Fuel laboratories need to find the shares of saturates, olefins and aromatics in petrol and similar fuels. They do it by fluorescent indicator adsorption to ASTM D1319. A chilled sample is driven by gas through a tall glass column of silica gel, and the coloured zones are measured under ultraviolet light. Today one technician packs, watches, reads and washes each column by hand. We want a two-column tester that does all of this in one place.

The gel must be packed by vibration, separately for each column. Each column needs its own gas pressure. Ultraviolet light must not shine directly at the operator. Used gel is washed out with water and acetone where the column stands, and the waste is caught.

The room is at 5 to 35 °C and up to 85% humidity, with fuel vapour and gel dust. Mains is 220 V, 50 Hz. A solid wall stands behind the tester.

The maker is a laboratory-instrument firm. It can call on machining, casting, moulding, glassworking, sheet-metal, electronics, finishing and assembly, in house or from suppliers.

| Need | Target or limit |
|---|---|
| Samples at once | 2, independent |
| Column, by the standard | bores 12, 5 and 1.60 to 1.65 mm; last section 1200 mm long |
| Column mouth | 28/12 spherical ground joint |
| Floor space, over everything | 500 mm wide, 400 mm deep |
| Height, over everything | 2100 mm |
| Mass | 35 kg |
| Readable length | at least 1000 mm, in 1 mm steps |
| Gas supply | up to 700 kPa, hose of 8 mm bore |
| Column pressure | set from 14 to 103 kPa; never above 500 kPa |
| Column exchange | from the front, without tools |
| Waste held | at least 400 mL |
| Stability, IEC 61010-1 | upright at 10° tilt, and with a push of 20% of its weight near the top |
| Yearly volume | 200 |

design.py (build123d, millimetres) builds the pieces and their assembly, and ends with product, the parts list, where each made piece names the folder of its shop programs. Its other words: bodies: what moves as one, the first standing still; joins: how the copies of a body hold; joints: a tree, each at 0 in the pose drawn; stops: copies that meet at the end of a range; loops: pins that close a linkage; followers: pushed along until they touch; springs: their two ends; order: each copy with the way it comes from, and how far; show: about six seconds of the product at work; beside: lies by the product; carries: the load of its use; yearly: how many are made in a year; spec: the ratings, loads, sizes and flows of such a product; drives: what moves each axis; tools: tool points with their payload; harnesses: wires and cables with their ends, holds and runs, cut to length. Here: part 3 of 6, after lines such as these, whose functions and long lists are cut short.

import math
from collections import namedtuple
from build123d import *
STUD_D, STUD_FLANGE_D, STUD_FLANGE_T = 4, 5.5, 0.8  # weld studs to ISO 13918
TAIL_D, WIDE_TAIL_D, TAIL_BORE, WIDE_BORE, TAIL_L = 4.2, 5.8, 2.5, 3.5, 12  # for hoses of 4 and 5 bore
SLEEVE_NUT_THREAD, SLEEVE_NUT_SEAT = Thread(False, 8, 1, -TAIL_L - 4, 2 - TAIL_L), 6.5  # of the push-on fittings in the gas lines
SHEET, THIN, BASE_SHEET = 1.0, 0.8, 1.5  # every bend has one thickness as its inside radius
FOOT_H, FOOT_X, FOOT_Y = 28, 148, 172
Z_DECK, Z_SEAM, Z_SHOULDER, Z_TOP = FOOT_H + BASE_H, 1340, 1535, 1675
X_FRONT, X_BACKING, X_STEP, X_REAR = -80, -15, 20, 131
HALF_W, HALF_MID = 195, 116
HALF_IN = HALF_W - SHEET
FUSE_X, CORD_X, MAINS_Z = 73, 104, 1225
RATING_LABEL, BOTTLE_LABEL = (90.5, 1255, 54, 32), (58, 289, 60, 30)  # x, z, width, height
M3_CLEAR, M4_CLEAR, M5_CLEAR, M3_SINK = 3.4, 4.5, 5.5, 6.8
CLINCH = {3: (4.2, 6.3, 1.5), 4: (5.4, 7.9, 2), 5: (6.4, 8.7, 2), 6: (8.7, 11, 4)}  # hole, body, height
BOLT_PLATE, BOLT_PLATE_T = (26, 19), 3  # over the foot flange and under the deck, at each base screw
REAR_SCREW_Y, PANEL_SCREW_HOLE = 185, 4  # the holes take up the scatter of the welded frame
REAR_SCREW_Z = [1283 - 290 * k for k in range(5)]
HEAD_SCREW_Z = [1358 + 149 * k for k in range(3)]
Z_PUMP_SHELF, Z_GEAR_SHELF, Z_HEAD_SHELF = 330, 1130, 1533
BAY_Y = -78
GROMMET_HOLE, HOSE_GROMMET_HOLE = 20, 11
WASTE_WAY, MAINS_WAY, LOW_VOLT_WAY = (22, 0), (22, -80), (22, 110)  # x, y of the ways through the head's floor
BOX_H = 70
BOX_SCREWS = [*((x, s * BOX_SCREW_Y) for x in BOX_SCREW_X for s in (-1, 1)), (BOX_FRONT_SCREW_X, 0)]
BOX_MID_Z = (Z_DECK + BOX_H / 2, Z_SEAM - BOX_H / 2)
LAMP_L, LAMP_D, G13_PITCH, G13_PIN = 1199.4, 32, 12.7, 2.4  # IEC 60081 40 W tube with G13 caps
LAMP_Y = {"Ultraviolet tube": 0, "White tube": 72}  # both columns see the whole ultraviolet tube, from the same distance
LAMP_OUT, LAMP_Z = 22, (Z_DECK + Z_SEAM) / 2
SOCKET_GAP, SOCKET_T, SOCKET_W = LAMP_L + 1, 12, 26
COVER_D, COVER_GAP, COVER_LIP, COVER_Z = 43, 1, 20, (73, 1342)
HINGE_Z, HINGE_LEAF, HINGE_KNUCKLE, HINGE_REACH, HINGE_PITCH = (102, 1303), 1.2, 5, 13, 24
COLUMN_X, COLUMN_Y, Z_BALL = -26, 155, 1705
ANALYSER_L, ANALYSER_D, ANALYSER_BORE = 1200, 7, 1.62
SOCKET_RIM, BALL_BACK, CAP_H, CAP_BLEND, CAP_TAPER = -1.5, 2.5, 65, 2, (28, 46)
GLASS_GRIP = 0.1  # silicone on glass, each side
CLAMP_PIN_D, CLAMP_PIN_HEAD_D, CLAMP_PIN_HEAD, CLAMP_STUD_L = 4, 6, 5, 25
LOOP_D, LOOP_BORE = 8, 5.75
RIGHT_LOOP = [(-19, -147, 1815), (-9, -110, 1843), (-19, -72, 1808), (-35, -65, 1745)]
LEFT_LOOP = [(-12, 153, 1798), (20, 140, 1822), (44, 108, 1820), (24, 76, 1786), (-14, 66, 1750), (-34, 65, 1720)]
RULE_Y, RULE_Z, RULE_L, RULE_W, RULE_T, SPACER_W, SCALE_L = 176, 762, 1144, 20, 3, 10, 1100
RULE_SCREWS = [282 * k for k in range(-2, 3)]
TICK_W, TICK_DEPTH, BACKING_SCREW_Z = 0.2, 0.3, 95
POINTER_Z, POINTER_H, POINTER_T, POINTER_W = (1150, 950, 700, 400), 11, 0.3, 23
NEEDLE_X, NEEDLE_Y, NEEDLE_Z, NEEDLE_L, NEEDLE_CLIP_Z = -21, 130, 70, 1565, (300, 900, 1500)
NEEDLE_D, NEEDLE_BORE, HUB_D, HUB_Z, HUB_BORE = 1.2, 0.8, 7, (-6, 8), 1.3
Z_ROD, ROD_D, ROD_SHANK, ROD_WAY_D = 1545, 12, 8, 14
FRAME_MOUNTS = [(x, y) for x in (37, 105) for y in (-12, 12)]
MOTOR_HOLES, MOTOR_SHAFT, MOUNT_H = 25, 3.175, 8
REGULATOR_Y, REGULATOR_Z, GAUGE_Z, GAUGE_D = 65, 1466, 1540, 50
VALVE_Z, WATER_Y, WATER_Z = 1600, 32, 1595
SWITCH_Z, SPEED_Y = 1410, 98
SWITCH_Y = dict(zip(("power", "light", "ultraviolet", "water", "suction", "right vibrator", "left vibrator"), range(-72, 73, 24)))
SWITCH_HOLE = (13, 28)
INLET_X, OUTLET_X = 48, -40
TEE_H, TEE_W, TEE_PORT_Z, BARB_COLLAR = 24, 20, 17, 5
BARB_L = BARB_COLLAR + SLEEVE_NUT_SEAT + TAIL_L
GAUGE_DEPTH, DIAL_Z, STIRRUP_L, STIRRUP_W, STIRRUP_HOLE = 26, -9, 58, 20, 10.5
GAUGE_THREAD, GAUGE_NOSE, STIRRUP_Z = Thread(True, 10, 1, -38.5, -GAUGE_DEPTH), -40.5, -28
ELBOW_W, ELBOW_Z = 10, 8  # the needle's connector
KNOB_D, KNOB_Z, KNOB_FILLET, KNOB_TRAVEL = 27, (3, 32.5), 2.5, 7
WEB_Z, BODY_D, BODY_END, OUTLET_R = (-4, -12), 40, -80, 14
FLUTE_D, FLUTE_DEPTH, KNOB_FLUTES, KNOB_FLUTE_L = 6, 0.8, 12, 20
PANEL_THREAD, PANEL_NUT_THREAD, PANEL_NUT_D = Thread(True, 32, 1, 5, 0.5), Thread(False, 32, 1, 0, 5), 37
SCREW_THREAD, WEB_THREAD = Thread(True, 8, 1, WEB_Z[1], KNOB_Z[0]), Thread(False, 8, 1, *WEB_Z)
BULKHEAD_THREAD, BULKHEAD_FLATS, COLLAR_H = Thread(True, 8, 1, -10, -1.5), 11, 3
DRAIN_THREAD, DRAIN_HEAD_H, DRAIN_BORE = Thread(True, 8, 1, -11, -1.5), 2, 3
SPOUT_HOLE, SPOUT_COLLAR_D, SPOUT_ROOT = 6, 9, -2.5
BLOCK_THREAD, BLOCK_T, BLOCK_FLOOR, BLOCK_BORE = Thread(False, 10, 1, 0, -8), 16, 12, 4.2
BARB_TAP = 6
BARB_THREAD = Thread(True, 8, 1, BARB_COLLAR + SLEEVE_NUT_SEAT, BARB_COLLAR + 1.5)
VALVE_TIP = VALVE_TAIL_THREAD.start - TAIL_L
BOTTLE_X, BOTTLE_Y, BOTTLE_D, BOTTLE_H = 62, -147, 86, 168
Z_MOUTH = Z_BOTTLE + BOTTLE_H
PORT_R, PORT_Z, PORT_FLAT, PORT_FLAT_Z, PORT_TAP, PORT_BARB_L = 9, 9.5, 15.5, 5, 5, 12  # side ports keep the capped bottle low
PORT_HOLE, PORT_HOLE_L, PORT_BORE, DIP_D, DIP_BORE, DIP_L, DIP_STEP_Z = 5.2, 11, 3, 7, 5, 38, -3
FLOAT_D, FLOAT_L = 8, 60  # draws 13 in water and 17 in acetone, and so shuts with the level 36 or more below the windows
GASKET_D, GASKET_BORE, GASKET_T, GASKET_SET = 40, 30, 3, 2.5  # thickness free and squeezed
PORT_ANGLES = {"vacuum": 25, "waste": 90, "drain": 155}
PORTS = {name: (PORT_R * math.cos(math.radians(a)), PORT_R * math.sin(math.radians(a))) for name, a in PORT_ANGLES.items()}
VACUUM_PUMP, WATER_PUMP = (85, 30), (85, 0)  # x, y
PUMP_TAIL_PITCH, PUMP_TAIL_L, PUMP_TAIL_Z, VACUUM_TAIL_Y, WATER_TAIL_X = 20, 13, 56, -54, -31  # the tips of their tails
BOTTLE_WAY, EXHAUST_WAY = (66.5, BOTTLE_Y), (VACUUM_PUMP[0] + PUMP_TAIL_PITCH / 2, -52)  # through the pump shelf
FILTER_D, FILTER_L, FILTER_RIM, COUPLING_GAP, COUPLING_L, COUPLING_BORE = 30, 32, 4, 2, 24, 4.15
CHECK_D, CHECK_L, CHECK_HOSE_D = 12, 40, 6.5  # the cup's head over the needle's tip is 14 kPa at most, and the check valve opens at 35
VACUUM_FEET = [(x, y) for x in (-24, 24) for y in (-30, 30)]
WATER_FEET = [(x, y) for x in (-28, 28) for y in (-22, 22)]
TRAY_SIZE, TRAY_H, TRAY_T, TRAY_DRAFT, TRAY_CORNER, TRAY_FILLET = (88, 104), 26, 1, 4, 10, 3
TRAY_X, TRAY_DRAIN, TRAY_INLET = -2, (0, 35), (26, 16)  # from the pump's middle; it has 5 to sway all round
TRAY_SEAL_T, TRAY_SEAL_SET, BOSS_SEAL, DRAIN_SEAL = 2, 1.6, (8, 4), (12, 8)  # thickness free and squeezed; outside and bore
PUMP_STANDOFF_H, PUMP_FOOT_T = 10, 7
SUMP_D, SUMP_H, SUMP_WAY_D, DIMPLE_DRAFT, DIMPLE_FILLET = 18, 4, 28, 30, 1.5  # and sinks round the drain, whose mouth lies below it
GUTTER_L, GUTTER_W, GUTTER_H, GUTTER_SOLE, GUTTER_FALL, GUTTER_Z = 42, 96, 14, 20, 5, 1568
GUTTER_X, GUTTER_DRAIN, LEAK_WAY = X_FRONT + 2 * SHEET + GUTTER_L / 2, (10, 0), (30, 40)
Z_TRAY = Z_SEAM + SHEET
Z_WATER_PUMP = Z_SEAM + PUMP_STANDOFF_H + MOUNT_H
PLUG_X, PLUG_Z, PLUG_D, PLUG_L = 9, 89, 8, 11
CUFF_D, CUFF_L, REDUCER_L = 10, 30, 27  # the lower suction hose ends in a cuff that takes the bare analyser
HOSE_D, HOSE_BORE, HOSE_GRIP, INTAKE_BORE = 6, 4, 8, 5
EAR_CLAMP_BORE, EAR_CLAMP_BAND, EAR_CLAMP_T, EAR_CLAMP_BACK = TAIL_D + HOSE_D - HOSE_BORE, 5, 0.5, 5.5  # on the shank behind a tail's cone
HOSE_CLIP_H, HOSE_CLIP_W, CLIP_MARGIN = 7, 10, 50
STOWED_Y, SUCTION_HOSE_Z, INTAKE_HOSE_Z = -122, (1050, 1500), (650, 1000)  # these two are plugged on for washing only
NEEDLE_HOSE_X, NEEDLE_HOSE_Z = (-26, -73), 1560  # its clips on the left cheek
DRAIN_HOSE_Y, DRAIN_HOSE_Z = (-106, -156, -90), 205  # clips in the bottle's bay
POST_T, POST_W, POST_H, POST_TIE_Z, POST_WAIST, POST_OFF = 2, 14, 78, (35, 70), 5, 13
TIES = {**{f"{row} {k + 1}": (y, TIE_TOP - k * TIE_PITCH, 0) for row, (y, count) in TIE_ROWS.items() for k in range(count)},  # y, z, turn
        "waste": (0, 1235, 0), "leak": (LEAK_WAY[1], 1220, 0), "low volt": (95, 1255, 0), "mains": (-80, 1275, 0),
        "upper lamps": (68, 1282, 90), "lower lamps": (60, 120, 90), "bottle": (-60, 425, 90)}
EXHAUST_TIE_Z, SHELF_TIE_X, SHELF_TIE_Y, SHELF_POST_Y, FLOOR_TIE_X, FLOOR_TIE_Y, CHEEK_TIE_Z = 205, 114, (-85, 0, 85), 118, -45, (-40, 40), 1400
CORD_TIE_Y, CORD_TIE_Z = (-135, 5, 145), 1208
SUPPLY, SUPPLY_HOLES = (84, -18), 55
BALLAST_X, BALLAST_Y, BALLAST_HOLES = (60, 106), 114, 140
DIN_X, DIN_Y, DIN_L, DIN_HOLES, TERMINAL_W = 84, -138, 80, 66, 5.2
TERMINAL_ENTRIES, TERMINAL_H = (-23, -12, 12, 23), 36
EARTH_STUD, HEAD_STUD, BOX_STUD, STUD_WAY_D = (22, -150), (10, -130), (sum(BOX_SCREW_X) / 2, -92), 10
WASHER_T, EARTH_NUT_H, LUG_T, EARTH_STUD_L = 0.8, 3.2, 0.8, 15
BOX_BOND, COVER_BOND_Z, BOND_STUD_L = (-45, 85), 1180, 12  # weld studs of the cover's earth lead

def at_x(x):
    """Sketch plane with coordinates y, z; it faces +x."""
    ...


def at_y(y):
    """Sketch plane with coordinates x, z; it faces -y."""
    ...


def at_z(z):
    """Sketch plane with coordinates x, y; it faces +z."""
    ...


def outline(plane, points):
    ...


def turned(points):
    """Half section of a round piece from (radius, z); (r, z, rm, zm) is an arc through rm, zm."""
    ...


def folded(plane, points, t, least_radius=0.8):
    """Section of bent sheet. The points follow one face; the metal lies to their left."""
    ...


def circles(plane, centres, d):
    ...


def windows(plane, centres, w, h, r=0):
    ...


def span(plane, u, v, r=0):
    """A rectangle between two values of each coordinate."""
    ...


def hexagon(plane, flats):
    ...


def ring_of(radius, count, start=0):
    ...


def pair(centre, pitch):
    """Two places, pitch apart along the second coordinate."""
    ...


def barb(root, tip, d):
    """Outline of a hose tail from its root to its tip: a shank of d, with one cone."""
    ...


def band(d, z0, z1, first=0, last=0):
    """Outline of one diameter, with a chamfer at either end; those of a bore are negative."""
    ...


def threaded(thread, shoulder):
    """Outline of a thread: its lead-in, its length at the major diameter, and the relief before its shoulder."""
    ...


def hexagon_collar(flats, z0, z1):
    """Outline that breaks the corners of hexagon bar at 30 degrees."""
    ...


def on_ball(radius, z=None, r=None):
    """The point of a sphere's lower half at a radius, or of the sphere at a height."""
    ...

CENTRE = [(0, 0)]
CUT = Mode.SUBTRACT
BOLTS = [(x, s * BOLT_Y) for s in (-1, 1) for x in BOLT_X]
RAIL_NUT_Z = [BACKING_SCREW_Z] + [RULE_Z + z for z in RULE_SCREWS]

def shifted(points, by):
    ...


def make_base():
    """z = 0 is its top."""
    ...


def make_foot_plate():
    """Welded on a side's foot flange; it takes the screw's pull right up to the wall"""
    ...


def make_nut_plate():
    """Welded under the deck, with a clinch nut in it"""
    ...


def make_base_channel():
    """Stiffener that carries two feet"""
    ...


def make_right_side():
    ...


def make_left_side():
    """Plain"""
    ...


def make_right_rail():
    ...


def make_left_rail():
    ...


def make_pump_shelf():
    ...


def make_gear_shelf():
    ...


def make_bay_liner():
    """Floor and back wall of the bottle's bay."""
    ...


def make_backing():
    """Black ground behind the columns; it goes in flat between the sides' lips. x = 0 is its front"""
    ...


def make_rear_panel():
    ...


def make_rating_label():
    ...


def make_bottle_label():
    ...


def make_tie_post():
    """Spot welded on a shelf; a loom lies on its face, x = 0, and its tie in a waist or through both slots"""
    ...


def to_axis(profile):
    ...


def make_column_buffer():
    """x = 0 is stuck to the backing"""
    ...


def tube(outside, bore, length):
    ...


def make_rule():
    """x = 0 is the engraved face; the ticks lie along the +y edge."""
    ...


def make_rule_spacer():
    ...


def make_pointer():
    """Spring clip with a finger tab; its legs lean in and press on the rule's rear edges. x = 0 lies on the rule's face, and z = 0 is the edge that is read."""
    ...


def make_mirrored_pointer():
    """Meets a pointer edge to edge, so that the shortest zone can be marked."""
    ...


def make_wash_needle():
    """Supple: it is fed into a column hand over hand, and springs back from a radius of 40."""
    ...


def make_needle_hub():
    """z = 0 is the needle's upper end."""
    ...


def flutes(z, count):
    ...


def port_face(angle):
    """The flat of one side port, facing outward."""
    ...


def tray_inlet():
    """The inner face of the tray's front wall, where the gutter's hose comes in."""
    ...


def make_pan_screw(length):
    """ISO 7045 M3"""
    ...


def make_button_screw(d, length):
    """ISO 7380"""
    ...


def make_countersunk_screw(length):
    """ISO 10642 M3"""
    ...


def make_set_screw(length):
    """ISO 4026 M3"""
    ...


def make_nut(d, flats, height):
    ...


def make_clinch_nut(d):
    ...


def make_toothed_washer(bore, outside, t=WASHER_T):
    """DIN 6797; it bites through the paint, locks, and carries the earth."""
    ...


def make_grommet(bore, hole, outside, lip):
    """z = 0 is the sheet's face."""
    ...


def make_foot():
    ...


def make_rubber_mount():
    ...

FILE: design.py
def make_motor():
    """z = 0 is the mounting face; the shaft points down."""
    with BuildPart() as motor:
        revolve(turned([(0, 53), (6.5, 53), (6.5, 50), (16.9, 50), (17.9, 49), (17.9, 0), (6.48, 0), (6.48, -4), (1.6, -4), (1.6, 20), (0, 20)]), Axis.Z)
        extrude(circles(at_z(0), pair((0, 0), MOTOR_HOLES), 3), 5, mode=CUT)
        extrude(windows(at_z(50), pair((0, 0), 27), 2.8, 0.5), 7)
    return motor.part


def make_motor_shaft():
    with BuildPart() as shaft:
        extrude(circles(at_z(-20), CENTRE, MOTOR_SHAFT - 0.01), 39.9)
        extrude(span(at_y(-1.3), (-2, 2), (-20, -6)), 1, mode=CUT)
    return shaft.part


def make_vacuum_pump():
    """Both tails point to -y: suction at -x, exhaust at +x."""
    tails = [(s * PUMP_TAIL_PITCH / 2, PUMP_TAIL_Z) for s in (-1, 1)]
    with BuildPart() as pump:
        extrude(windows(at_z(0), CENTRE, 58, 70, 5), 7)
        extrude(span(at_z(7), (-20, 20), (-40, 0), 4), 42)
        extrude(span(at_z(49), (-21, 21), (-41, 1), 4), 14)
        extrude(circles(at_y(0), [(0, 28)], 36), -57)
        extrude(windows(at_z(43), [(-4, 50), (4, 50)], 0.5, 2.8), 8)
        extrude(circles(at_y(VACUUM_TAIL_Y), tails, 4.6), -PUMP_TAIL_L)
        extrude(circles(at_y(VACUUM_TAIL_Y), tails, 3), -PUMP_TAIL_L - 5, mode=CUT)
        extrude(circles(at_z(0), VACUUM_FEET, 3), 7, mode=CUT)
    return pump.part


def make_guard_filter():
    """Keeps spray out of the vacuum pump; z = 0 is the tip of its outlet's tail"""
    with BuildPart() as housing:
        revolve(to_axis([*barb(TAIL_L, 0, TAIL_D)[::-1], *band(FILTER_D, (FILTER_L - FILTER_RIM) / 2, (FILTER_L + FILTER_RIM) / 2),
                         *barb(FILTER_L - TAIL_L, FILTER_L, TAIL_D)]), Axis.Z)
        extrude(circles(at_z(0), CENTRE, TAIL_BORE), FILTER_L, mode=CUT)
    return housing.part


def make_filter_hose():
    """Couples the filter to the pump's intake, as it sits on their tails"""
    return tube(LOOP_D, COUPLING_BORE, COUPLING_L)


def make_water_pump():
    """Both tails point up."""
    tails = pair((WATER_TAIL_X, 0), PUMP_TAIL_PITCH)
    with BuildPart() as pump:
        extrude(windows(at_z(0), CENTRE, 66, 54, 5), PUMP_FOOT_T)
        extrude(span(at_x(-40), (-18, 18), (5, 43), 4), 36)
        extrude(circles(at_x(-4), [(0, 24)], 28), 38)
        extrude(windows(at_z(35), pair((28, 0), 8), 2.8, 0.5), 8)
        extrude(circles(at_z(PUMP_TAIL_Z), tails, 4.6), -PUMP_TAIL_L)
        extrude(circles(at_z(PUMP_TAIL_Z), tails, 3), -PUMP_TAIL_L - 5, mode=CUT)
        extrude(circles(at_z(0), WATER_FEET, M3_CLEAR), PUMP_FOOT_T, mode=CUT)
    return pump.part


def make_check_valve():
    """Sprung shut, so that the cup cannot siphon through the stopped pump; z = 0 is the tip of its inlet's tail"""
    with BuildPart() as housing:
        revolve(to_axis([*barb(TAIL_L, 0, TAIL_D)[::-1], *band(CHECK_D, TAIL_L, CHECK_L - TAIL_L, 1.5, 1.5), *barb(CHECK_L - TAIL_L, CHECK_L, TAIL_D)]), Axis.Z)
        extrude(circles(at_z(0), CENTRE, TAIL_BORE), CHECK_L, mode=CUT)
    return housing.part


def make_check_valve_hose():
    """Couples the check valve to the pump's outlet, as it sits on their tails"""
    return tube(CHECK_HOSE_D, COUPLING_BORE, COUPLING_L)


def make_hose_barb():
    """Push-on fitting with an M5 stud; z = 0 lies on its port."""
    with BuildPart() as fitting:
        revolve(to_axis([*band(5, -4, BARB_COLLAR), *threaded(BARB_THREAD, BARB_COLLAR)[::-1], *barb(BARB_THREAD.start, BARB_L, TAIL_D)]), Axis.Z)
        extrude(hexagon(at_z(0), 8), BARB_COLLAR)
        extrude(circles(at_z(0), CENTRE, TAIL_BORE), BARB_L, both=True, mode=CUT)
    return fitting.part


def make_bottle_barb():
    """Plain tail with an M5 stud; z = 0 lies on its port"""
    with BuildPart() as fitting:
        revolve(to_axis([*band(5, -4, COLLAR_H), *barb(COLLAR_H, PORT_BARB_L, TAIL_D)]), Axis.Z)
        extrude(hexagon(at_z(0), 7), COLLAR_H)
        extrude(circles(at_z(0), CENTRE, PORT_BORE), PORT_BARB_L, both=True, mode=CUT)
    return fitting.part


def make_hose_reducer():
    """z = 0 is the tip of its wide tail"""
    root = REDUCER_L - TAIL_L
    with BuildPart() as reducer:
        revolve(to_axis([*barb(TAIL_L, 0, ANALYSER_D)[::-1], *band(CUFF_D, TAIL_L, root), *barb(root, REDUCER_L, TAIL_D)]), Axis.Z)
        extrude(circles(at_z(0), CENTRE, PORT_BORE), REDUCER_L, mode=CUT)
    return reducer.part


def make_wash_cuff():
    """As it sits on the reducer and the plug"""
    return tube(CUFF_D, ANALYSER_D - 2 * GLASS_GRIP, CUFF_L)


def make_regulator_body():
    """z = 0 is the panel's face. The inlet is on the axis, at the back, and the outlet beside it"""
    top, under = WEB_Z
    with BuildPart() as body:
        revolve(to_axis([*band(PANEL_THREAD.d, PANEL_THREAD.start, -SHEET, 0.7), *band(36, -SHEET, -40), *band(BODY_D, -44, BODY_END, 0, 1)]), Axis.Z)
        revolve(to_axis([*band(14, under - KNOB_TRAVEL - 3, under), *band(WEB_THREAD.d, under, top), *band(KNOB_D + 1, top, PANEL_THREAD.start)]), Axis.Z, mode=CUT)
        extrude(circles(at_z(BODY_END), [(0, 0), (0, OUTLET_R)], 5), BARB_TAP, mode=CUT)  # M5
    return body.part


def make_regulator_knob():
    """With its screw, whose collar keeps it in the body."""
    (z0, z1), under = KNOB_Z, WEB_Z[1]
    with BuildPart() as knob:
        revolve(to_axis([*band(12, under - 2, under), *band(SCREW_THREAD.d, under, z0), *band(KNOB_D, z0, z1, 0.5)]), Axis.Z)
        fillet(knob.edges().sort_by(Axis.Z)[-1], KNOB_FILLET)
        extrude(flutes(z1, KNOB_FLUTES), -KNOB_FLUTE_L, mode=CUT)
    return knob.part


def make_panel_nut():
    _, d, _, z0, z1 = PANEL_NUT_THREAD
    with BuildPart() as nut:
        revolve(turned([*band(PANEL_NUT_D, z0, z1, 0.3, 0.5), *band(d, z1, z0, -0.2, -0.2)]), Axis.Z)
        extrude(circles(at_z(z0), ring_of(PANEL_NUT_D / 2 + 0.4, 36, 5), 1.6), z1 - z0, mode=CUT)
    return nut.part


def make_safety_valve():
    """z = 0 lies on its port; it blows off through the cross hole"""
    with BuildPart() as valve:
        revolve(to_axis([*band(5, -4, 0), *band(9, 0, 22, 0, 1)]), Axis.Z)
        extrude(hexagon(at_z(0), 10), BARB_COLLAR)
        extrude(circles(at_z(-4), CENTRE, TAIL_BORE), 9, mode=CUT)
        extrude(circles(at_x(0), [(0, 10)], 3), 5, both=True, mode=CUT)
    return valve.part


def make_needle_elbow():
    """z = 0 lies on the sheet; the outer tail points to -x."""
    root, side = BULKHEAD_THREAD.start, Plane((-ELBOW_W / 2, 0, ELBOW_Z), z_dir=(-1, 0, 0))
    with BuildPart() as elbow:
        extrude(windows(at_z(0), CENTRE, ELBOW_W, ELBOW_W, 1.5), ELBOW_Z + ELBOW_W / 2)
        revolve(to_axis([*barb(root, root - TAIL_L, TAIL_D)[::-1], *threaded(BULKHEAD_THREAD, 0)]), Axis.Z)
        revolve(side * to_axis(barb(0, TAIL_L, TAIL_D)), Axis(side.origin, side.z_dir))
        extrude(circles(at_z(ELBOW_Z + TAIL_BORE), CENTRE, TAIL_BORE), root - TAIL_L - ELBOW_Z - TAIL_BORE, mode=CUT)
        extrude(circles(at_x(0), [(0, ELBOW_Z)], TAIL_BORE - 0.1), -ELBOW_W - TAIL_L, mode=CUT)
    return elbow.part


def make_sleeve_nut():
    """Its throat pinches the hose on the cone of a tail, whose tip is z = 0."""
    _, d, pitch, mouth, floor = SLEEVE_NUT_THREAD
    flats, throat = 10, -3
    with BuildPart() as nut:
        revolve(to_axis([*hexagon_collar(flats, mouth, floor), *band(flats - 1, floor, 0, 0, 0.5)]), Axis.Z)
        extrude(hexagon(at_z(0), flats), mouth, mode=Mode.INTERSECT)
        revolve(to_axis([*band(d, mouth, floor), *band(d - pitch, floor, throat - 2), *band(HOSE_D + 0.1, throat, 0)]), Axis.Z, mode=CUT)
    return nut.part


def make_gauge_case():
    """z = 0 is the panel's face."""
    r, back = GAUGE_D / 2, -GAUGE_DEPTH
    with BuildPart() as case:
        revolve(turned([(r - 1.5, 1.2), (r + 1.5, 1.2), (r + 2.5, 0), (r, 0), (r, back), *band(GAUGE_THREAD.d, back, GAUGE_THREAD.start),
                        *band(8.6, GAUGE_THREAD.start, GAUGE_NOSE), *band(3, GAUGE_NOSE, back), (0, back), (0, DIAL_Z), (r - 1.5, DIAL_Z)]), Axis.Z)
    return case.part


def make_gauge_dial():
    with BuildPart() as dial:
        add(tube(GAUGE_D - 3, 1.6, 3))
        with BuildSketch(at_z(3)):
            with PolarLocations(20.5, 41, -45, 270, endpoint=True):
                Rectangle(2.5, 0.3)
            with PolarLocations(19.5, 9, -45, 270, endpoint=True):
                Rectangle(4.5, 0.6)
        extrude(amount=-0.3, mode=CUT)
    return dial.part


def make_gauge_hand():
    with BuildPart() as hand:
        extrude(outline(at_z(4), [(-6, -1.2), (19, -0.2), (19, 0.2), (-6, 1.2)]), 0.5)
        revolve(turned([(0, 0.1), (0.75, 0.1), (0.75, 3.1), (2.2, 3.1), (2.2, 5), (0, 5)]), Axis.Z)
    return hand.part


def snap_body(width, depth, bezel, sheet):
    """Side view of a housing that snaps into sheet; bezel is its rim's width and height."""
    half = [(bezel[0] / 2, bezel[1]), (bezel[0] / 2, 0), (width / 2, 0), (width / 2, -sheet), (width / 2 + 0.6, -sheet), (width / 2, -sheet - 4), (width / 2, -depth)]
    return half + [(-u, v) for u, v in half[::-1]]


def make_switch_case():
    w, h = (size - 0.2 for size in SWITCH_HOLE)
    with BuildPart() as case:
        extrude(outline(at_x(0), snap_body(h, 18, (30, 2), SHEET)), w / 2, both=True)
        extrude(windows(at_z(0), CENTRE, 15, 31, 1), 2)
        extrude(windows(at_z(2), CENTRE, 10.4, 23), -12, mode=CUT)
        extrude(circles(at_x(0), CENTRE, 2.1), 6, both=True, mode=CUT)
        extrude(windows(at_z(-18), pair((0, 0), 11), 6.3, 0.8), -9)
    return case.part


def make_switch_rocker():
    with BuildPart() as rocker:
        extrude(circles(at_x(0), CENTRE, 22), 5, both=True)
        extrude(outline(at_x(0), [(-12, 2.4), (-1, 4), (12, 12), (-12, 12)]), 5, both=True, mode=CUT)
        extrude(outline(at_x(0), [(-12, -6), (12, 0), (12, -12), (-12, -12)]), 5, both=True, mode=CUT)
        extrude(circles(at_x(0), CENTRE, 2), 5.9, both=True)
    return rocker.part


def make_potentiometer():
    with BuildPart() as case:
        revolve(turned([(2.03, 3.5), (3.5, 3.5), (3.5, -SHEET), (8, -SHEET), (8, -10), (0, -10), (0, -5), (2.03, -5)]), Axis.Z)
        extrude(windows(at_z(-4), [(x, 11) for x in (-5, 0, 5)], 1.5, 12), 0.5)
    return case.part


def make_potentiometer_shaft():
    with BuildPart() as shaft:
        extrude(circles(at_z(-4.95), CENTRE, 4), 16.95)
        extrude(span(at_y(-1.2), (-2, 2), (5, 12)), 1, mode=CUT)
    return shaft.part


def make_speed_knob():
    with BuildPart() as knob:
        revolve(turned([(0, 5), (5.25, 5), (5, 13.7), (4.2, 14.5), (0, 14.5)]), Axis.Z)
        add(make_potentiometer_shaft(), mode=CUT)
        extrude(circles(at_z(7), ring_of(5.4, 12), 1.4), 8, mode=CUT)
    return knob.part


def make_fuse_holder():
    with BuildPart() as holder:
        revolve(turned([(0, 10), (5.5, 10), (6.2, 9.3), (6.2, 3), (7.2, 3), (7.75, 2.4), (7.75, 0), (6, 0), (6, -11), (5, -11), (5, -28), (0, -28)]), Axis.Z)
        extrude(windows(at_z(10), CENTRE, 8, 1.2), -1.2, mode=CUT)
        extrude(windows(at_z(-28), pair((0, 0), 7), 4.8, 0.5), -8)
    return holder.part


def make_cord_bush():
    with BuildPart() as bush:
        revolve(turned([(3.25, 5), (6, 5), (7, 3.5), (7, 0), (5.5, 0), (5.5, -SHEET), (6.1, -SHEET), (5.2, -7), (3.25, -7)]), Axis.Z)
    return bush.part


def make_mains_plug():
    """The cord enters at z = 0."""
    with BuildPart() as plug:
        revolve(turned([(0, 0), (4.5, 0), (6, 18), (17, 34), (17, 44), (0, 44)]), Axis.Z)
        with BuildSketch(at_z(44)):
            with PolarLocations(9, 3, 90):
                Rectangle(6.3, 1.5)
        extrude(amount=18)
    return plug.part


def make_lamp():
    """Along z, about its middle; the pins stand along y."""
    end = LAMP_L / 2
    with BuildPart() as lamp:
        half = [(0, end), (13, end), (13, end - 12), (LAMP_D / 2, end - 20)]
        revolve(turned(half + [(r, -z) for r, z in half[::-1]]), Axis.Z)
        extrude(circles(at_z(0), pair((0, 0), G13_PITCH), G13_PIN), end + 7, both=True)
    return lamp.part


def make_lamp_socket():
    """G13 twist-lock holder; z = 0 is the sheet, y = 0 the face toward the tube."""
    with BuildPart() as socket:
        extrude(outline(at_y(0), snap_body(SOCKET_W, 12, (29, LAMP_OUT), BASE_SHEET)), SOCKET_T)
        extrude(circles(at_y(0), [(0, LAMP_OUT)], 29), SOCKET_T)
        extrude(circles(at_y(0), [(0, LAMP_OUT)], G13_PITCH + G13_PIN + 0.04), 8, mode=CUT)
        extrude(circles(at_y(0), [(0, LAMP_OUT)], G13_PITCH - G13_PIN - 0.04), 8)
        extrude(span(at_y(0), (-1.4, 1.4), (LAMP_OUT - 7, LAMP_OUT + 15)), 8, mode=CUT)
    return socket.part


def make_magnet_catch():
    with BuildPart() as catch:
        extrude(outline(at_x(0), snap_body(24, 16, (28, COVER_GAP), BASE_SHEET)), 4, both=True)
    return catch.part


def make_cover_switch():
    with BuildPart() as case:
        extrude(outline(at_x(0), snap_body(14, 24, (18, 0.8), BASE_SHEET)), 5, both=True)
        extrude(circles(at_z(1), CENTRE, 5.1), -14, mode=CUT)
        extrude(windows(at_z(-24), pair((0, 0), 8), 4.8, 0.5), -8)
    return case.part


def make_switch_plunger():
    with BuildPart() as plunger:
        extrude(circles(at_z(0), CENTRE, 5), 14)
        fillet(plunger.edges().sort_by(Axis.Z)[-1], 2)
    return plunger.part


def hinge_leaf(way, knuckles):
    """The pin is the z axis; the leaf lies toward way along x."""
    r = HINGE_KNUCKLE / 2
    with BuildPart() as leaf:
        extrude(span(at_y(-r), (way * (r + 0.3), way * 19), (-20, 20), 1), -HINGE_LEAF)
        for z0, z1 in knuckles:
            extrude(circles(at_z(z0), CENTRE, HINGE_KNUCKLE), z1 - z0)
            extrude(span(at_z(z0), (0, way * 5), (-r, HINGE_LEAF - r)), z1 - z0)
        extrude(circles(at_y(-r), pair((way * HINGE_REACH, 0), HINGE_PITCH), M3_CLEAR), -HINGE_LEAF, mode=CUT)
    return leaf.part


def make_fixed_leaf():
    with BuildPart() as leaf:
        add(hinge_leaf(1, ((-20, -8), (8, 20))))
        extrude(circles(at_z(0), CENTRE, 2.4), 10, both=True)
    return leaf.part


def make_moving_leaf():
    with BuildPart() as leaf:
        add(hinge_leaf(-1, ((-7.95, 7.95),)))
        extrude(circles(at_z(0), CENTRE, 2.5), 10, both=True, mode=CUT)
    return leaf.part


def make_ballast():
    with BuildPart() as ballast:
        extrude(windows(at_z(0), CENTRE, 40, 150, 3), 1)
        extrude(windows(at_z(1), CENTRE, 40, 104, 2), 27)
        extrude(windows(at_z(1), CENTRE, 24, 122), 11)
        extrude(circles(at_z(0), pair((0, 0), BALLAST_HOLES), M3_CLEAR), 1, mode=CUT)
    return ballast.part


def make_supply():
    """Its screw terminals lie on the step at -y."""
    with BuildPart() as supply:
        extrude(outline(at_x(0), [(-49.5, 0), (49.5, 0), (49.5, 30), (-36, 30), (-36, 16), (-49.5, 16)]), 41, both=True)
        extrude(windows(at_z(16), [(9.5 * (k - 2.5), -43) for k in range(6)], 1.2, 13), 6)
        extrude(windows(at_z(30), [(10 * k, 6) for k in range(-3, 4)], 4, 60, 1.9), -1, mode=CUT)
        extrude(circles(at_z(0), pair((0, 0), SUPPLY_HOLES), 3), 6, mode=CUT)
    return supply.part


def make_terminal_rail():
    """EN 60715 top hat, 35 x 7.5"""
    with BuildPart() as top_hat:
        extrude(folded(at_y(0), [(-17.5, 6.5), (-13.5, 6.5), (-13.5, 0), (13.5, 0), (13.5, 6.5), (17.5, 6.5)], 1), DIN_L / 2, both=True)
        extrude(circles(at_z(0), pair((0, 0), DIN_HOLES), M3_CLEAR), 1, mode=CUT)
    return top_hat.part


def make_terminal(length, height, entries):
    """Clips on the top-hat rail; z = 0 is the rail's underside."""
    half = [(17.5, 7.5), (17.5, 6.5), (16.9, 6.5), (17.6, 4.5), (length / 2, 4.5), (length / 2, height - 6), (length / 2 - 4, height)]
    with BuildPart() as block:
        extrude(outline(at_y(0), half + [(-u, v) for u, v in half[::-1]]), TERMINAL_W / 2, both=True)
        extrude(circles(at_z(height), [(x, 0) for x in entries], 3.4), -8, mode=CUT)
    return block.part


def make_tie_mount(size=19):
    with BuildPart() as mount:
        extrude(windows(at_z(0), CENTRE, size, size, 2), 1.5)
        extrude(windows(at_z(1.5), CENTRE, 5, 9), 3)
        extrude(windows(at_z(1.5), CENTRE, 5, 5), 1.7, mode=CUT)
    return mount.part


def make_hose_clip(d):
    """z = 0 is stuck to the sheet; the hose lies along y, and is pulled out along z."""
    axis = [(0, HOSE_CLIP_H)]
    with BuildPart() as clip:
        extrude(windows(at_z(0), CENTRE, HOSE_CLIP_W, 2 * HOSE_CLIP_W), 1.5)
        extrude(windows(at_z(0), CENTRE, 3, 8), HOSE_CLIP_H)
        extrude(circles(at_y(0), axis, d + 2), 4, both=True)
        extrude(circles(at_y(0), axis, d), 4, both=True, mode=CUT)
        extrude(windows(at_z(HOSE_CLIP_H), CENTRE, 0.8 * d, 8), d, mode=CUT)
    return clip.part


def make_ear_clamp(bore=TAIL_D):
    """z = 0 is the tail's tip, and the ear points along +x"""
    r, t, edge = EAR_CLAMP_BORE / 2, EAR_CLAMP_T, at_z(-EAR_CLAMP_BACK)
    with BuildPart() as clamp:
        extrude(circles(edge, CENTRE, 2 * (r + t)), -EAR_CLAMP_BAND)
        extrude(span(edge, (r, r + 3 * t), (-t, t)), -EAR_CLAMP_BAND)
        extrude(windows(edge, [(r + 4 * t, 0)], 4 * t, 8 * t, 1.5 * t), -EAR_CLAMP_BAND)
        extrude(windows(edge, [(r + 4 * t, 0)], 2 * t, 6 * t), -EAR_CLAMP_BAND, mode=CUT)
        extrude(circles(edge, CENTRE, bore), -EAR_CLAMP_BAND, mode=CUT)
    return clamp.part


def make_intake_hose():
    """Soft silicone, for the wide tail on the panel."""
    return tube(LOOP_D, INTAKE_BORE, INTAKE_HOSE_Z[1] - INTAKE_HOSE_Z[0])


def make_upper_suction_hose():
    return tube(HOSE_D, HOSE_BORE, SUCTION_HOSE_Z[1] - SUCTION_HOSE_Z[0])


def make_needle_clip():
    reach = X_BACKING - NEEDLE_X
    with BuildPart() as clip:
        extrude(span(at_z(0), (-3, reach), (-5, 5), 1), 6, both=True)
        extrude(circles(at_z(0), CENTRE, 1.1), 6, both=True, mode=CUT)
        extrude(outline(at_z(0), [(0, -0.3), (0, 0.3), (-1.5, 0.3), (-3, 1.2), (-3, -1.2), (-1.5, -0.3)]), 6, both=True, mode=CUT)
    return clip.part


def make_plug_clip():
    """Stuck inside the sill; the origin lies on the plug's axis, in the sheet's inner face."""
    with BuildPart() as clip:
        extrude(span(at_y(0), (-5, 7), (-17, -4), 1), -1.5)
        extrude(circles(at_y(0), CENTRE, 10), -6)
        extrude(circles(at_y(0), CENTRE, 8), -6, mode=CUT)
        extrude(span(at_y(0), (-3, 3), (0, 6)), -6, mode=CUT)
    return clip.part

def make_bottle():
    r, h = BOTTLE_D / 2, BOTTLE_H
    with BuildPart() as bottle:
        revolve(turned([(0, 0), (r - 8, 0), (r, 8, r - 2.3, 2.3), (r, 98), (20, 140, 36.5, 122), (20, h - 17), (22.5, h - 16), (22.5, h - 2), (20.5, h),  # GL45
                        (15.5, h), (16.5, 138), (r - 2.5, 98, 34, 121), (r - 2.5, 9), (r - 8, 3.5, r - 4.1, 5.1), (0, 3.5)]), Axis.Z)
    return bottle.part


def make_bottle_cap():
    """z = 0 is the bottle's mouth."""
    with BuildPart() as cap:
        revolve(turned([(17, 7.5), (24, 7.5), (25, 6.5), (26, -14), (27.5, -16), (27.5, -19), (22.5, -19), (22.5, GASKET_SET + 3), (17, GASKET_SET + 3)]), Axis.Z)  # GL45
        extrude(circles(at_z(7.5), ring_of(25.9, 24, 7.5), 2.4), -20, mode=CUT)
    return cap.part


def make_bottle_gasket():
    return tube(GASKET_D, GASKET_BORE, GASKET_T)


def make_float():
    """z = 0 is the centre of its round nose"""
    r = FLOAT_D / 2
    with BuildPart() as body:
        revolve(turned([(0, r - FLOAT_L), *band(FLOAT_D, r - FLOAT_L, 0, 0.5), (0, r, *on_ball(r, r / 2))]), Axis.Z)
    return body.part


def hose_loop(side, through):
    """From a ball cap's olive over to its nipple on the roof; the origin is the centre of the joint."""
    origin = Vector(COLUMN_X, side * COLUMN_Y, Z_BALL)
    start, end = Vector(0, 0, CAP_H + 1), Vector(OUTLET_X, side * REGULATOR_Y, Z_TOP + 16) - origin
    with BuildPart() as hose:
        with BuildLine() as path:
            Spline(start, *[Vector(p) - origin for p in through], end, tangents=(UP, DOWN), tangent_scalars=(1, 1))
        with BuildSketch(at_z(start.Z)):
            Circle(LOOP_D / 2)
            Circle(LOOP_BORE / 2, mode=CUT)
        sweep(path=path.wire())
        for tip, length in ((start, 18), (end, 12.5)):
            extrude(hose.faces().filter_by(GeomType.PLANE).sort_by_distance(tip)[0], length, dir=DOWN)
    return hose.part


def make_right_hose_loop():
    return hose_loop(-1, RIGHT_LOOP)


def make_left_hose_loop():
    return hose_loop(1, LEFT_LOOP)


# ---------------------------------------------------------------- places

UP, DOWN, FRONT, BACK, RIGHT, LEFT = (0, 0, 1), (0, 0, -1), (-1, 0, 0), (1, 0, 0), (0, -1, 0), (0, 1, 0)
SIDES = (-1, 1)


def facing(way, x, y, z):
    """A place whose z axis points that way; on a wall, its y axis points up."""
    return Location(Plane((x, y, z), x_dir=(1, 0, 0) if way[2] else Vector(UP).cross(Vector(way)), z_dir=way))


def on_panel(y, z):
    return facing(FRONT, X_FRONT, y, z)


def on_columns(z):
    return [Pos(COLUMN_X, s * COLUMN_Y, z) for s in SIDES]


CLAMPS = [place * Rot(0, 0, turn) for place, turn in zip(on_columns(Z_BALL), (0, 180))]
VIBRATORS = [Pos(0, s * COLUMN_Y, Z_ROD) for s in SIDES]
REGULATORS = [on_panel(s * REGULATOR_Y, REGULATOR_Z) for s in SIDES]
GAUGES = [on_panel(s * REGULATOR_Y, GAUGE_Z) for s in SIDES]
GAUGE_BLOCKS = [place * Pos(0, 0, GAUGE_NOSE - BLOCK_THREAD.end) for place in GAUGES]
TEE = Pos(INLET_X, 0, Z_TOP - SHEET)
GAS_OUTLETS = [Pos(OUTLET_X, s * REGULATOR_Y, Z_TOP) for s in SIDES]
INTAKE, ELBOW = (on_panel(s * WATER_Y, WATER_Z) for s in SIDES)
EXHAUST = facing(DOWN, *EXHAUST_WAY, Z_DECK - BASE_SHEET)  # vapour leaves under the base, away from the electrics, and goes on by hose to the site's extraction duct
LEAK_OUTLET = facing(DOWN, *LEAK_WAY, Z_DECK - BASE_SHEET)
GUTTER, TRAY = Pos(GUTTER_X, 0, GUTTER_Z), Pos(*WATER_PUMP, Z_TRAY)
SPOUT = GUTTER * Pos(*GUTTER_DRAIN)
DRAINS = [TRAY * Pos(*TRAY_DRAIN, TRAY_T - SUMP_H), TRAY * Location(tray_inlet())]
BULKHEAD_NUTS = [*GAS_OUTLETS, INTAKE, ELBOW, *(place * Pos(0, 0, SHEET - BASE_SHEET) for place in (EXHAUST, LEAK_OUTLET)),
                 DRAINS[0], DRAINS[1] * Pos(0, 0, -TRAY_T * math.sin(math.radians(TRAY_DRAFT)))]
SWITCHES = [on_panel(y, SWITCH_Z) for y in SWITCH_Y.values()]
SPEEDS = [on_panel(s * SPEED_Y, SWITCH_Z) for s in SIDES]
VALVE = on_panel(0, VALVE_Z)
MOUTH = Pos(BOTTLE_X, BOTTLE_Y, Z_MOUTH)
DISC = MOUTH * Pos(0, 0, GASKET_SET)
CAGE, *DIP_TUBES = (DISC * Pos(*port) for port in PORTS.values())
BOTTLE_BARBS = [DISC * Location(port_face(angle)) for angle in PORT_ANGLES.values()]
PUMP_INTAKE, PUMP_OUTLET = (Pos(*VACUUM_PUMP, Z_PUMP_SHELF + MOUNT_H) * facing(RIGHT, s * PUMP_TAIL_PITCH / 2, VACUUM_TAIL_Y, PUMP_TAIL_Z) for s in SIDES)
FILTER = PUMP_INTAKE * Pos(0, 0, COUPLING_GAP)
WATER_PORTS = [Pos(*WATER_PUMP, Z_WATER_PUMP) * Pos(WATER_TAIL_X, s * PUMP_TAIL_PITCH / 2, PUMP_TAIL_Z) for s in SIDES]
CHECK_VALVE = WATER_PORTS[1] * Pos(0, 0, COUPLING_GAP)
TEE_BARBS = [TEE * facing((0, s, 0), 0, s * TEE_W / 2, -TEE_PORT_Z) for s in SIDES]
REGULATOR_BARBS = [place * facing(DOWN, 0, off, BODY_END) for off in (OUTLET_R, 0) for place in REGULATORS]
GAUGE_BARBS = [place * port for port in (facing(DOWN, 0, 0, -TEE_H), facing(LEFT, 0, TEE_W / 2, -TEE_PORT_Z)) for place in GAUGE_BLOCKS]
SAFETY_VALVES = [place * facing(RIGHT, 0, -TEE_W / 2, -TEE_PORT_Z) for place in GAUGE_BLOCKS]
FUSE = facing(RIGHT, FUSE_X, -HALF_W, MAINS_Z)
BUSH = facing(RIGHT, CORD_X, -HALF_W, MAINS_Z)
PLUG = facing(LEFT, PLUG_X, -HALF_W - 1, PLUG_Z)
REDUCER = PLUG * Pos(0, 0, PLUG_L + CUFF_L - TAIL_L)
X_RULE = X_BACKING - 2 * RULE_T
RULES = [Pos(X_RULE, s * RULE_Y, RULE_Z) * Rot(turn, 0, 0) for s, turn in zip(SIDES, (0, 180))]
POINTERS = [Pos(X_RULE, s * RULE_Y, z) * Rot(turn, 0, 0) for s, turn in zip(SIDES, (0, 180)) for z in POINTER_Z]
FRAME_FIXINGS = [facing(DOWN, x, y + s * COLUMN_Y, Z_HEAD_SHELF - BASE_SHEET) for s in SIDES for x, y in FRAME_MOUNTS]
VACUUM_MOUNTS = [Pos(*p, Z_PUMP_SHELF) for p in shifted(VACUUM_FEET, VACUUM_PUMP)]
PUMP_STANDOFFS = [Pos(*p, Z_SEAM) for p in shifted(WATER_FEET, WATER_PUMP)]
EARTH_STUDS = [Pos(*EARTH_STUD, Z_GEAR_SHELF - SHEET), Pos(*HEAD_STUD, Z_SEAM), Pos(*BOX_STUD, Z_SEAM - SHEET)]
BOND_STUDS = [facing(DOWN, *BOX_BOND, Z_SEAM - BOX_H), facing(BACK, X_FRONT - COVER_GAP, HALF_MID - COVER_LIP / 2, COVER_BOND_Z)]
BACKING_FIXINGS = [facing(FRONT, X_BACKING, s * RULE_Y, BACKING_SCREW_Z) for s in SIDES]
REAR_FIXINGS = [(s * REAR_SCREW_Y, z) for heights in (REAR_SCREW_Z, HEAD_SCREW_Z) for s in SIDES for z in heights]
REAR_BONDS = [(REAR_SCREW_Y, REAR_SCREW_Z[0]), (REAR_SCREW_Y, HEAD_SCREW_Z[0])]  # the screw that earths each rear panel
GROMMETS = [Pos(*BOTTLE_WAY, Z_PUMP_SHELF), *(facing(FRONT, X_BACKING, 0, z) for z in BOX_MID_Z), *(Pos(*p, Z_SEAM + SHEET) for p in (MAINS_WAY, LOW_VOLT_WAY))]
HOSE_GROMMETS = [Pos(*EXHAUST_WAY, Z_PUMP_SHELF), Pos(*WASTE_WAY, Z_SEAM + SHEET)]
TIE_MOUNTS = {**{name: facing(BACK, X_BACKING + SHEET, y, z) * Rot(0, 0, turn) for name, (y, z, turn) in TIES.items()},
              "exhaust": facing(LEFT, EXHAUST_WAY[0], BAY_Y, EXHAUST_TIE_Z)}
HEAD_TIES = [*(Pos(SHELF_TIE_X, y, Z_HEAD_SHELF) for y in SHELF_TIE_Y), *(Pos(FLOOR_TIE_X, y, Z_SEAM + SHEET) for y in FLOOR_TIE_Y),
             facing(LEFT, FLOOR_TIE_X, SHEET - HALF_MID, CHEEK_TIE_Z)]
CORD_MOUNTS = [facing(BACK, X_REAR + SHEET, y, CORD_TIE_Z) * Rot(0, 0, 90) for y in CORD_TIE_Y]
POSTS = {  # with the sheet that each stands on
    "vacuum hose": ("Pump shelf-1", Pos(FILTER.position.X - HOSE_D / 2, -98, Z_PUMP_SHELF)),
    "vacuum pump": ("Pump shelf-1", Pos(40, 80, Z_PUMP_SHELF) * Rot(0, 0, 90)),
    "supply": ("Gear shelf-1", Pos(30, 15, Z_GEAR_SHELF)),
    "waste": ("Head floor-1", Pos(*WASTE_WAY, Z_SEAM + SHEET) * Pos(-POST_OFF, 0)),
    "low volt": ("Head floor-1", Pos(*LOW_VOLT_WAY, Z_SEAM + SHEET) * Pos(-POST_OFF, 0)),
    "mains": ("Head floor-1", Pos(*MAINS_WAY, Z_SEAM + SHEET) * Rot(0, 0, 180) * Pos(-POST_OFF, 0)),
    **{f"motor {k}": ("Head shelf-1", Pos(SHELF_TIE_X, s * SHELF_POST_Y, Z_HEAD_SHELF) * Rot(0, 0, -90 * s)) for k, s in enumerate(SIDES, 1)}}
POST_MOUNT = POSTS["mains"][1] * facing(BACK, 0, 0, POST_TIE_Z[0])  # keeps the mains loom off the steel
INTAKE_CLIPS, SUCTION_CLIPS = ([facing(FRONT, X_BACKING, STOWED_Y, z) for z in (z0 + CLIP_MARGIN, z1 - CLIP_MARGIN)] for z0, z1 in (INTAKE_HOSE_Z, SUCTION_HOSE_Z))
NEEDLE_HOSE_CLIPS = [facing(LEFT, x, HALF_MID, NEEDLE_HOSE_Z) for x in NEEDLE_HOSE_X]
HOSE_CLIPS = [*(facing(BACK, X_BACKING + SHEET, y, DRAIN_HOSE_Z) for y in DRAIN_HOSE_Y), *SUCTION_CLIPS, *NEEDLE_HOSE_CLIPS]
MAINS_PLUG = facing(LEFT, 70, 340, 17)
SOCKETS = [on_panel(y, LAMP_Z + e * SOCKET_GAP / 2) * Rot(0, 0, turn) for e, turn in ((-1, 0), (1, 180)) for y in LAMP_Y.values()]
BOX_FIXINGS = [facing(way, *p, z) for way, z in ((DOWN, Z_DECK - BASE_SHEET), (UP, Z_SEAM + SHEET)) for p in BOX_SCREWS]
UNDER = facing(DOWN, 0, 0, -SHEET)

# The two tails of each hose: the copy, the tail's tip with z pointing into the hose, and what keeps the hose on.
Tail = namedtuple("Tail", "on tip keeper", defaults=["Sleeve nut"])
EAR = "Ear clamp"
BARB_TIP, INNER_TIP = Pos(0, 0, BARB_L), facing(DOWN, 0, 0, BULKHEAD_THREAD.start - TAIL_L)
DRAIN_TAILS = [Tail(f"Drain nipple-{k}", place * facing(DOWN, 0, 0, TRAY_SEAL_SET + DRAIN_THREAD.start - TAIL_L)) for k, place in enumerate(DRAINS, 1)]
# Suction keeps the bottle's hoses on; they pull off by hand.
BOTTLE_TAILS = {name: Tail(f"Bottle barb-{k}", place * Pos(0, 0, PORT_BARB_L), None) for k, (name, place) in enumerate(zip(PORTS, BOTTLE_BARBS), 1)}
LINES = {}
for k, hand in enumerate(("right", "left")):
    LINES |= {
        f"Supply hose {hand}": [Tail(f"Tee barb-{k + 1}", TEE_BARBS[k] * BARB_TIP), Tail(f"Regulator barb-{k + 3}", REGULATOR_BARBS[k + 2] * BARB_TIP)],
        f"Gauge hose {hand}": [Tail(f"Regulator barb-{k + 1}", REGULATOR_BARBS[k] * BARB_TIP), Tail(f"Gauge barb-{k + 1}", GAUGE_BARBS[k] * BARB_TIP)],
        f"Riser hose {hand}": [Tail(f"Gauge barb-{k + 3}", GAUGE_BARBS[k + 2] * BARB_TIP), Tail(f"Bulkhead nipple-{k + 1}", GAS_OUTLETS[k] * INNER_TIP)]}
GAS_LINES, WET_LINES = list(LINES), ["Water hose right", "Water hose left", "Gutter hose"]  # these lie wholly inside the head
LINES |= {
    "Water hose right": [Tail("Water pump-1", WATER_PORTS[0], EAR), Tail("Bulkhead nipple-3", INTAKE * INNER_TIP)],
    "Water hose left": [Tail("Check valve-1", CHECK_VALVE * Pos(0, 0, CHECK_L), EAR), Tail("Needle elbow-1", ELBOW * INNER_TIP)],
    "Needle hose": [Tail("Needle elbow-1", ELBOW * facing(FRONT, -ELBOW_W / 2 - TAIL_L, 0, ELBOW_Z), EAR),
                    Tail("Needle hub-1", Pos(NEEDLE_X, NEEDLE_Y, NEEDLE_Z + NEEDLE_L + HUB_Z[1] + TAIL_L), EAR)],
    "Waste hose": [Tail("Valve body-1", VALVE * facing(DOWN, 0, 0, VALVE_TIP)), BOTTLE_TAILS["waste"]],
    "Lower suction hose": [BOTTLE_TAILS["drain"], Tail("Hose reducer-1", REDUCER * Pos(0, 0, REDUCER_L), EAR)],
    "Vacuum hose": [BOTTLE_TAILS["vacuum"], Tail("Guard filter-1", FILTER * Pos(0, 0, FILTER_L), EAR)],
    "Exhaust hose": [Tail("Vacuum pump-1", PUMP_OUTLET, EAR), Tail("Bulkhead nipple-4", EXHAUST * INNER_TIP)],
    "Gutter hose": [Tail("Gutter spout-1", SPOUT * facing(DOWN, 0, 0, SPOUT_ROOT - TAIL_L), EAR), DRAIN_TAILS[1]],
    "Leak hose": [DRAIN_TAILS[0], Tail("Bulkhead nipple-5", LEAK_OUTLET * INNER_TIP)]}
SOLVENT_LINES = ["Waste hose", "Lower suction hose", "Vacuum hose", "Exhaust hose"]  # these carry the acetone rinse, or its vapour
TAILS = [tail for tails in LINES.values() for tail in tails]
SLEEVE_NUTS, EAR_CLAMPS = ([tail.tip for tail in TAILS if tail.keeper == keeper] for keeper in ("Sleeve nut", EAR))

if __name__ == "__main__":
    pan = {length: make_pan_screw(length) for length in (6, 12)}
    button = {size: make_button_screw(*size) for size in ((3, 4), (3, 6), (3, 8), (3, 10), (4, 8), (STUD_D, CLAMP_STUD_L), (5, 12))}
    clinch = {d: make_clinch_nut(d) for d in CLINCH}
    set_screw = {length: make_set_screw(length) for length in (5, 10)}
    hose_barb, rubber_mount, toothed_washer = make_hose_barb(), make_rubber_mount(), make_toothed_washer(4.3, 8)
    rail_terminal, earth_nut = make_terminal(64, TERMINAL_H, TERMINAL_ENTRIES), make_nut(STUD_D, 7, EARTH_NUT_H)

    def each(places, piece, offset=Location()):
        return [place * offset * piece for place in places]

    assembly = Compound(children=[
        Pos(0, 0, Z_DECK) * make_base(),  # Base-1
        *each([Pos(s * FOOT_X, 0, FOOT_H) for s in SIDES], make_base_channel()),  # Base channel
        *each([Pos(sx * FOOT_X, sy * FOOT_Y, FOOT_H + BASE_SHEET) for sx in SIDES for sy in SIDES], clinch[6]),  # Foot nut
        *each([Pos(sx * FOOT_X, sy * FOOT_Y, 0) for sx in SIDES for sy in SIDES], make_foot()),  # Foot
        *each([facing(DOWN, *p, Z_DECK - BASE_SHEET) for p in BOLTS], make_nut_plate()),  # Nut plate
        *each([facing(DOWN, *p, Z_DECK - BASE_SHEET - BOLT_PLATE_T) for p in BOLTS], clinch[5]),  # Base nut
        *each([Pos(*p, Z_DECK + SHEET) for p in BOLTS], make_foot_plate()),  # Foot plate
        *each([Pos(*p, Z_DECK + SHEET + BOLT_PLATE_T) for p in BOLTS], make_toothed_washer(5.3, 10)),  # Base washer
        *each([Pos(*p, Z_DECK + SHEET + BOLT_PLATE_T + WASHER_T) for p in BOLTS], button[5, 12]),  # Base screw

        Pos(0, -HALF_W, Z_DECK) * make_right_side(),  # Right side-1
        Pos(0, HALF_W, Z_DECK) * make_left_side(),  # Left side-1
        Pos(X_BACKING + SHEET, -HALF_IN, Z_DECK) * make_right_rail(),  # Right rail-1
        Pos(X_BACKING + SHEET, HALF_IN, Z_DECK) * make_left_rail(),  # Left rail-1
        Pos(0, 0, Z_PUMP_SHELF) * make_pump_shelf(),  # Pump shelf-1
        Pos(0, 0, Z_GEAR_SHELF) * make_gear_shelf(),  # Gear shelf-1
        Pos(0, 0, Z_DECK) * make_bay_liner(),  # Bay liner-1
        Pos(X_BACKING, 0, Z_DECK) * make_backing(),  # Backing-1
        Pos(X_REAR, 0, Z_DECK) * make_rear_panel(),  # Rear panel-1
        *each([facing(BACK, X_BACKING + 2 * SHEET, s * RULE_Y, z) for s in SIDES for z in RAIL_NUT_Z], clinch[3]),  # Rail nut
        *each(BACKING_FIXINGS, pan[6], Pos(0, 0, WASHER_T)),  # Backing screw
        *each([facing(FRONT, X_REAR - SHEET, *p) for p in REAR_FIXINGS], clinch[3]),  # Rear nut
        *each([facing(BACK, X_REAR + SHEET + WASHER_T * (p in REAR_BONDS), *p) for p in REAR_FIXINGS], pan[6]),  # Rear screw
        *each(BACKING_FIXINGS + [facing(BACK, X_REAR + SHEET, *p) for p in REAR_BONDS], make_toothed_washer(3.2, 6)),  # Panel washer
        *each([facing(DOWN, *p, Z_SEAM - SHEET) for p in BOLTS], clinch[4]),  # Head nut
        *each([Pos(*p, Z_SEAM + SHEET) for p in BOLTS], button[4, 8]),  # Head screw
        Pos(RATING_LABEL[0], -HALF_W, RATING_LABEL[1]) * make_rating_label(),  # Rating label-1
        Pos(BOTTLE_LABEL[0], -HALF_W, BOTTLE_LABEL[1]) * make_bottle_label(),  # Bottle label-1
        *each(GROMMETS, make_grommet(15, GROMMET_HOLE, 23, 1.7)),  # Grommet
        *each(HOSE_GROMMETS, make_grommet(HOSE_D - 0.2, HOSE_GROMMET_HOLE, 13.5, 1.7)),  # Hose grommet
        *each([place for _, place in POSTS.values()], make_tie_post()),  # Tie post
        *each(TIE_MOUNTS.values(), make_tie_mount()),  # Tie mount
        *each(HEAD_TIES, make_tie_mount()),  # Head tie mount
        POST_MOUNT * make_tie_mount(13),  # Post mount-1

        *each(RULES, make_rule()),  # Rule
        *each(RULES, make_rule_spacer(), Pos(RULE_T, 0, 0)),  # Rule spacer
        *each([facing(FRONT, X_RULE, s * RULE_Y, RULE_Z + z) for s in SIDES for z in RULE_SCREWS[1:-1]], make_countersunk_screw(12)),  # Rule screw
        *each([facing(FRONT, X_RULE, s * RULE_Y, RULE_Z + z) for s in SIDES for z in (RULE_SCREWS[-1], RULE_SCREWS[0])], pan[12]),  # Rule end screw
        *each(POINTERS[:2] + POINTERS[6:], make_pointer()),  # Pointer
        *each(POINTERS[2:6], make_mirrored_pointer()),  # Mirrored pointer
        *each([Pos(X_BACKING, s * COLUMN_Y, RULE_Z) for s in SIDES], make_column_buffer()),  # Column buffer
        Pos(NEEDLE_X, NEEDLE_Y, NEEDLE_Z) * make_wash_needle(),  # Wash needle-1
        Pos(NEEDLE_X, NEEDLE_Y, NEEDLE_Z + NEEDLE_L) * make_needle_hub(),  # Needle hub-1
        *each([Pos(NEEDLE_X, NEEDLE_Y, z) for z in NEEDLE_CLIP_Z], make_needle_clip()),  # Needle clip
        *each(HOSE_CLIPS, make_hose_clip(HOSE_D)),  # Hose clip
        *each(INTAKE_CLIPS, make_hose_clip(LOOP_D)),  # Intake clip
        Pos(X_BACKING - HOSE_CLIP_H, STOWED_Y, INTAKE_HOSE_Z[0]) * make_intake_hose(),  # Intake hose-1
        Pos(X_BACKING - HOSE_CLIP_H, STOWED_Y, SUCTION_HOSE_Z[0]) * make_upper_suction_hose(),  # Upper suction hose-1
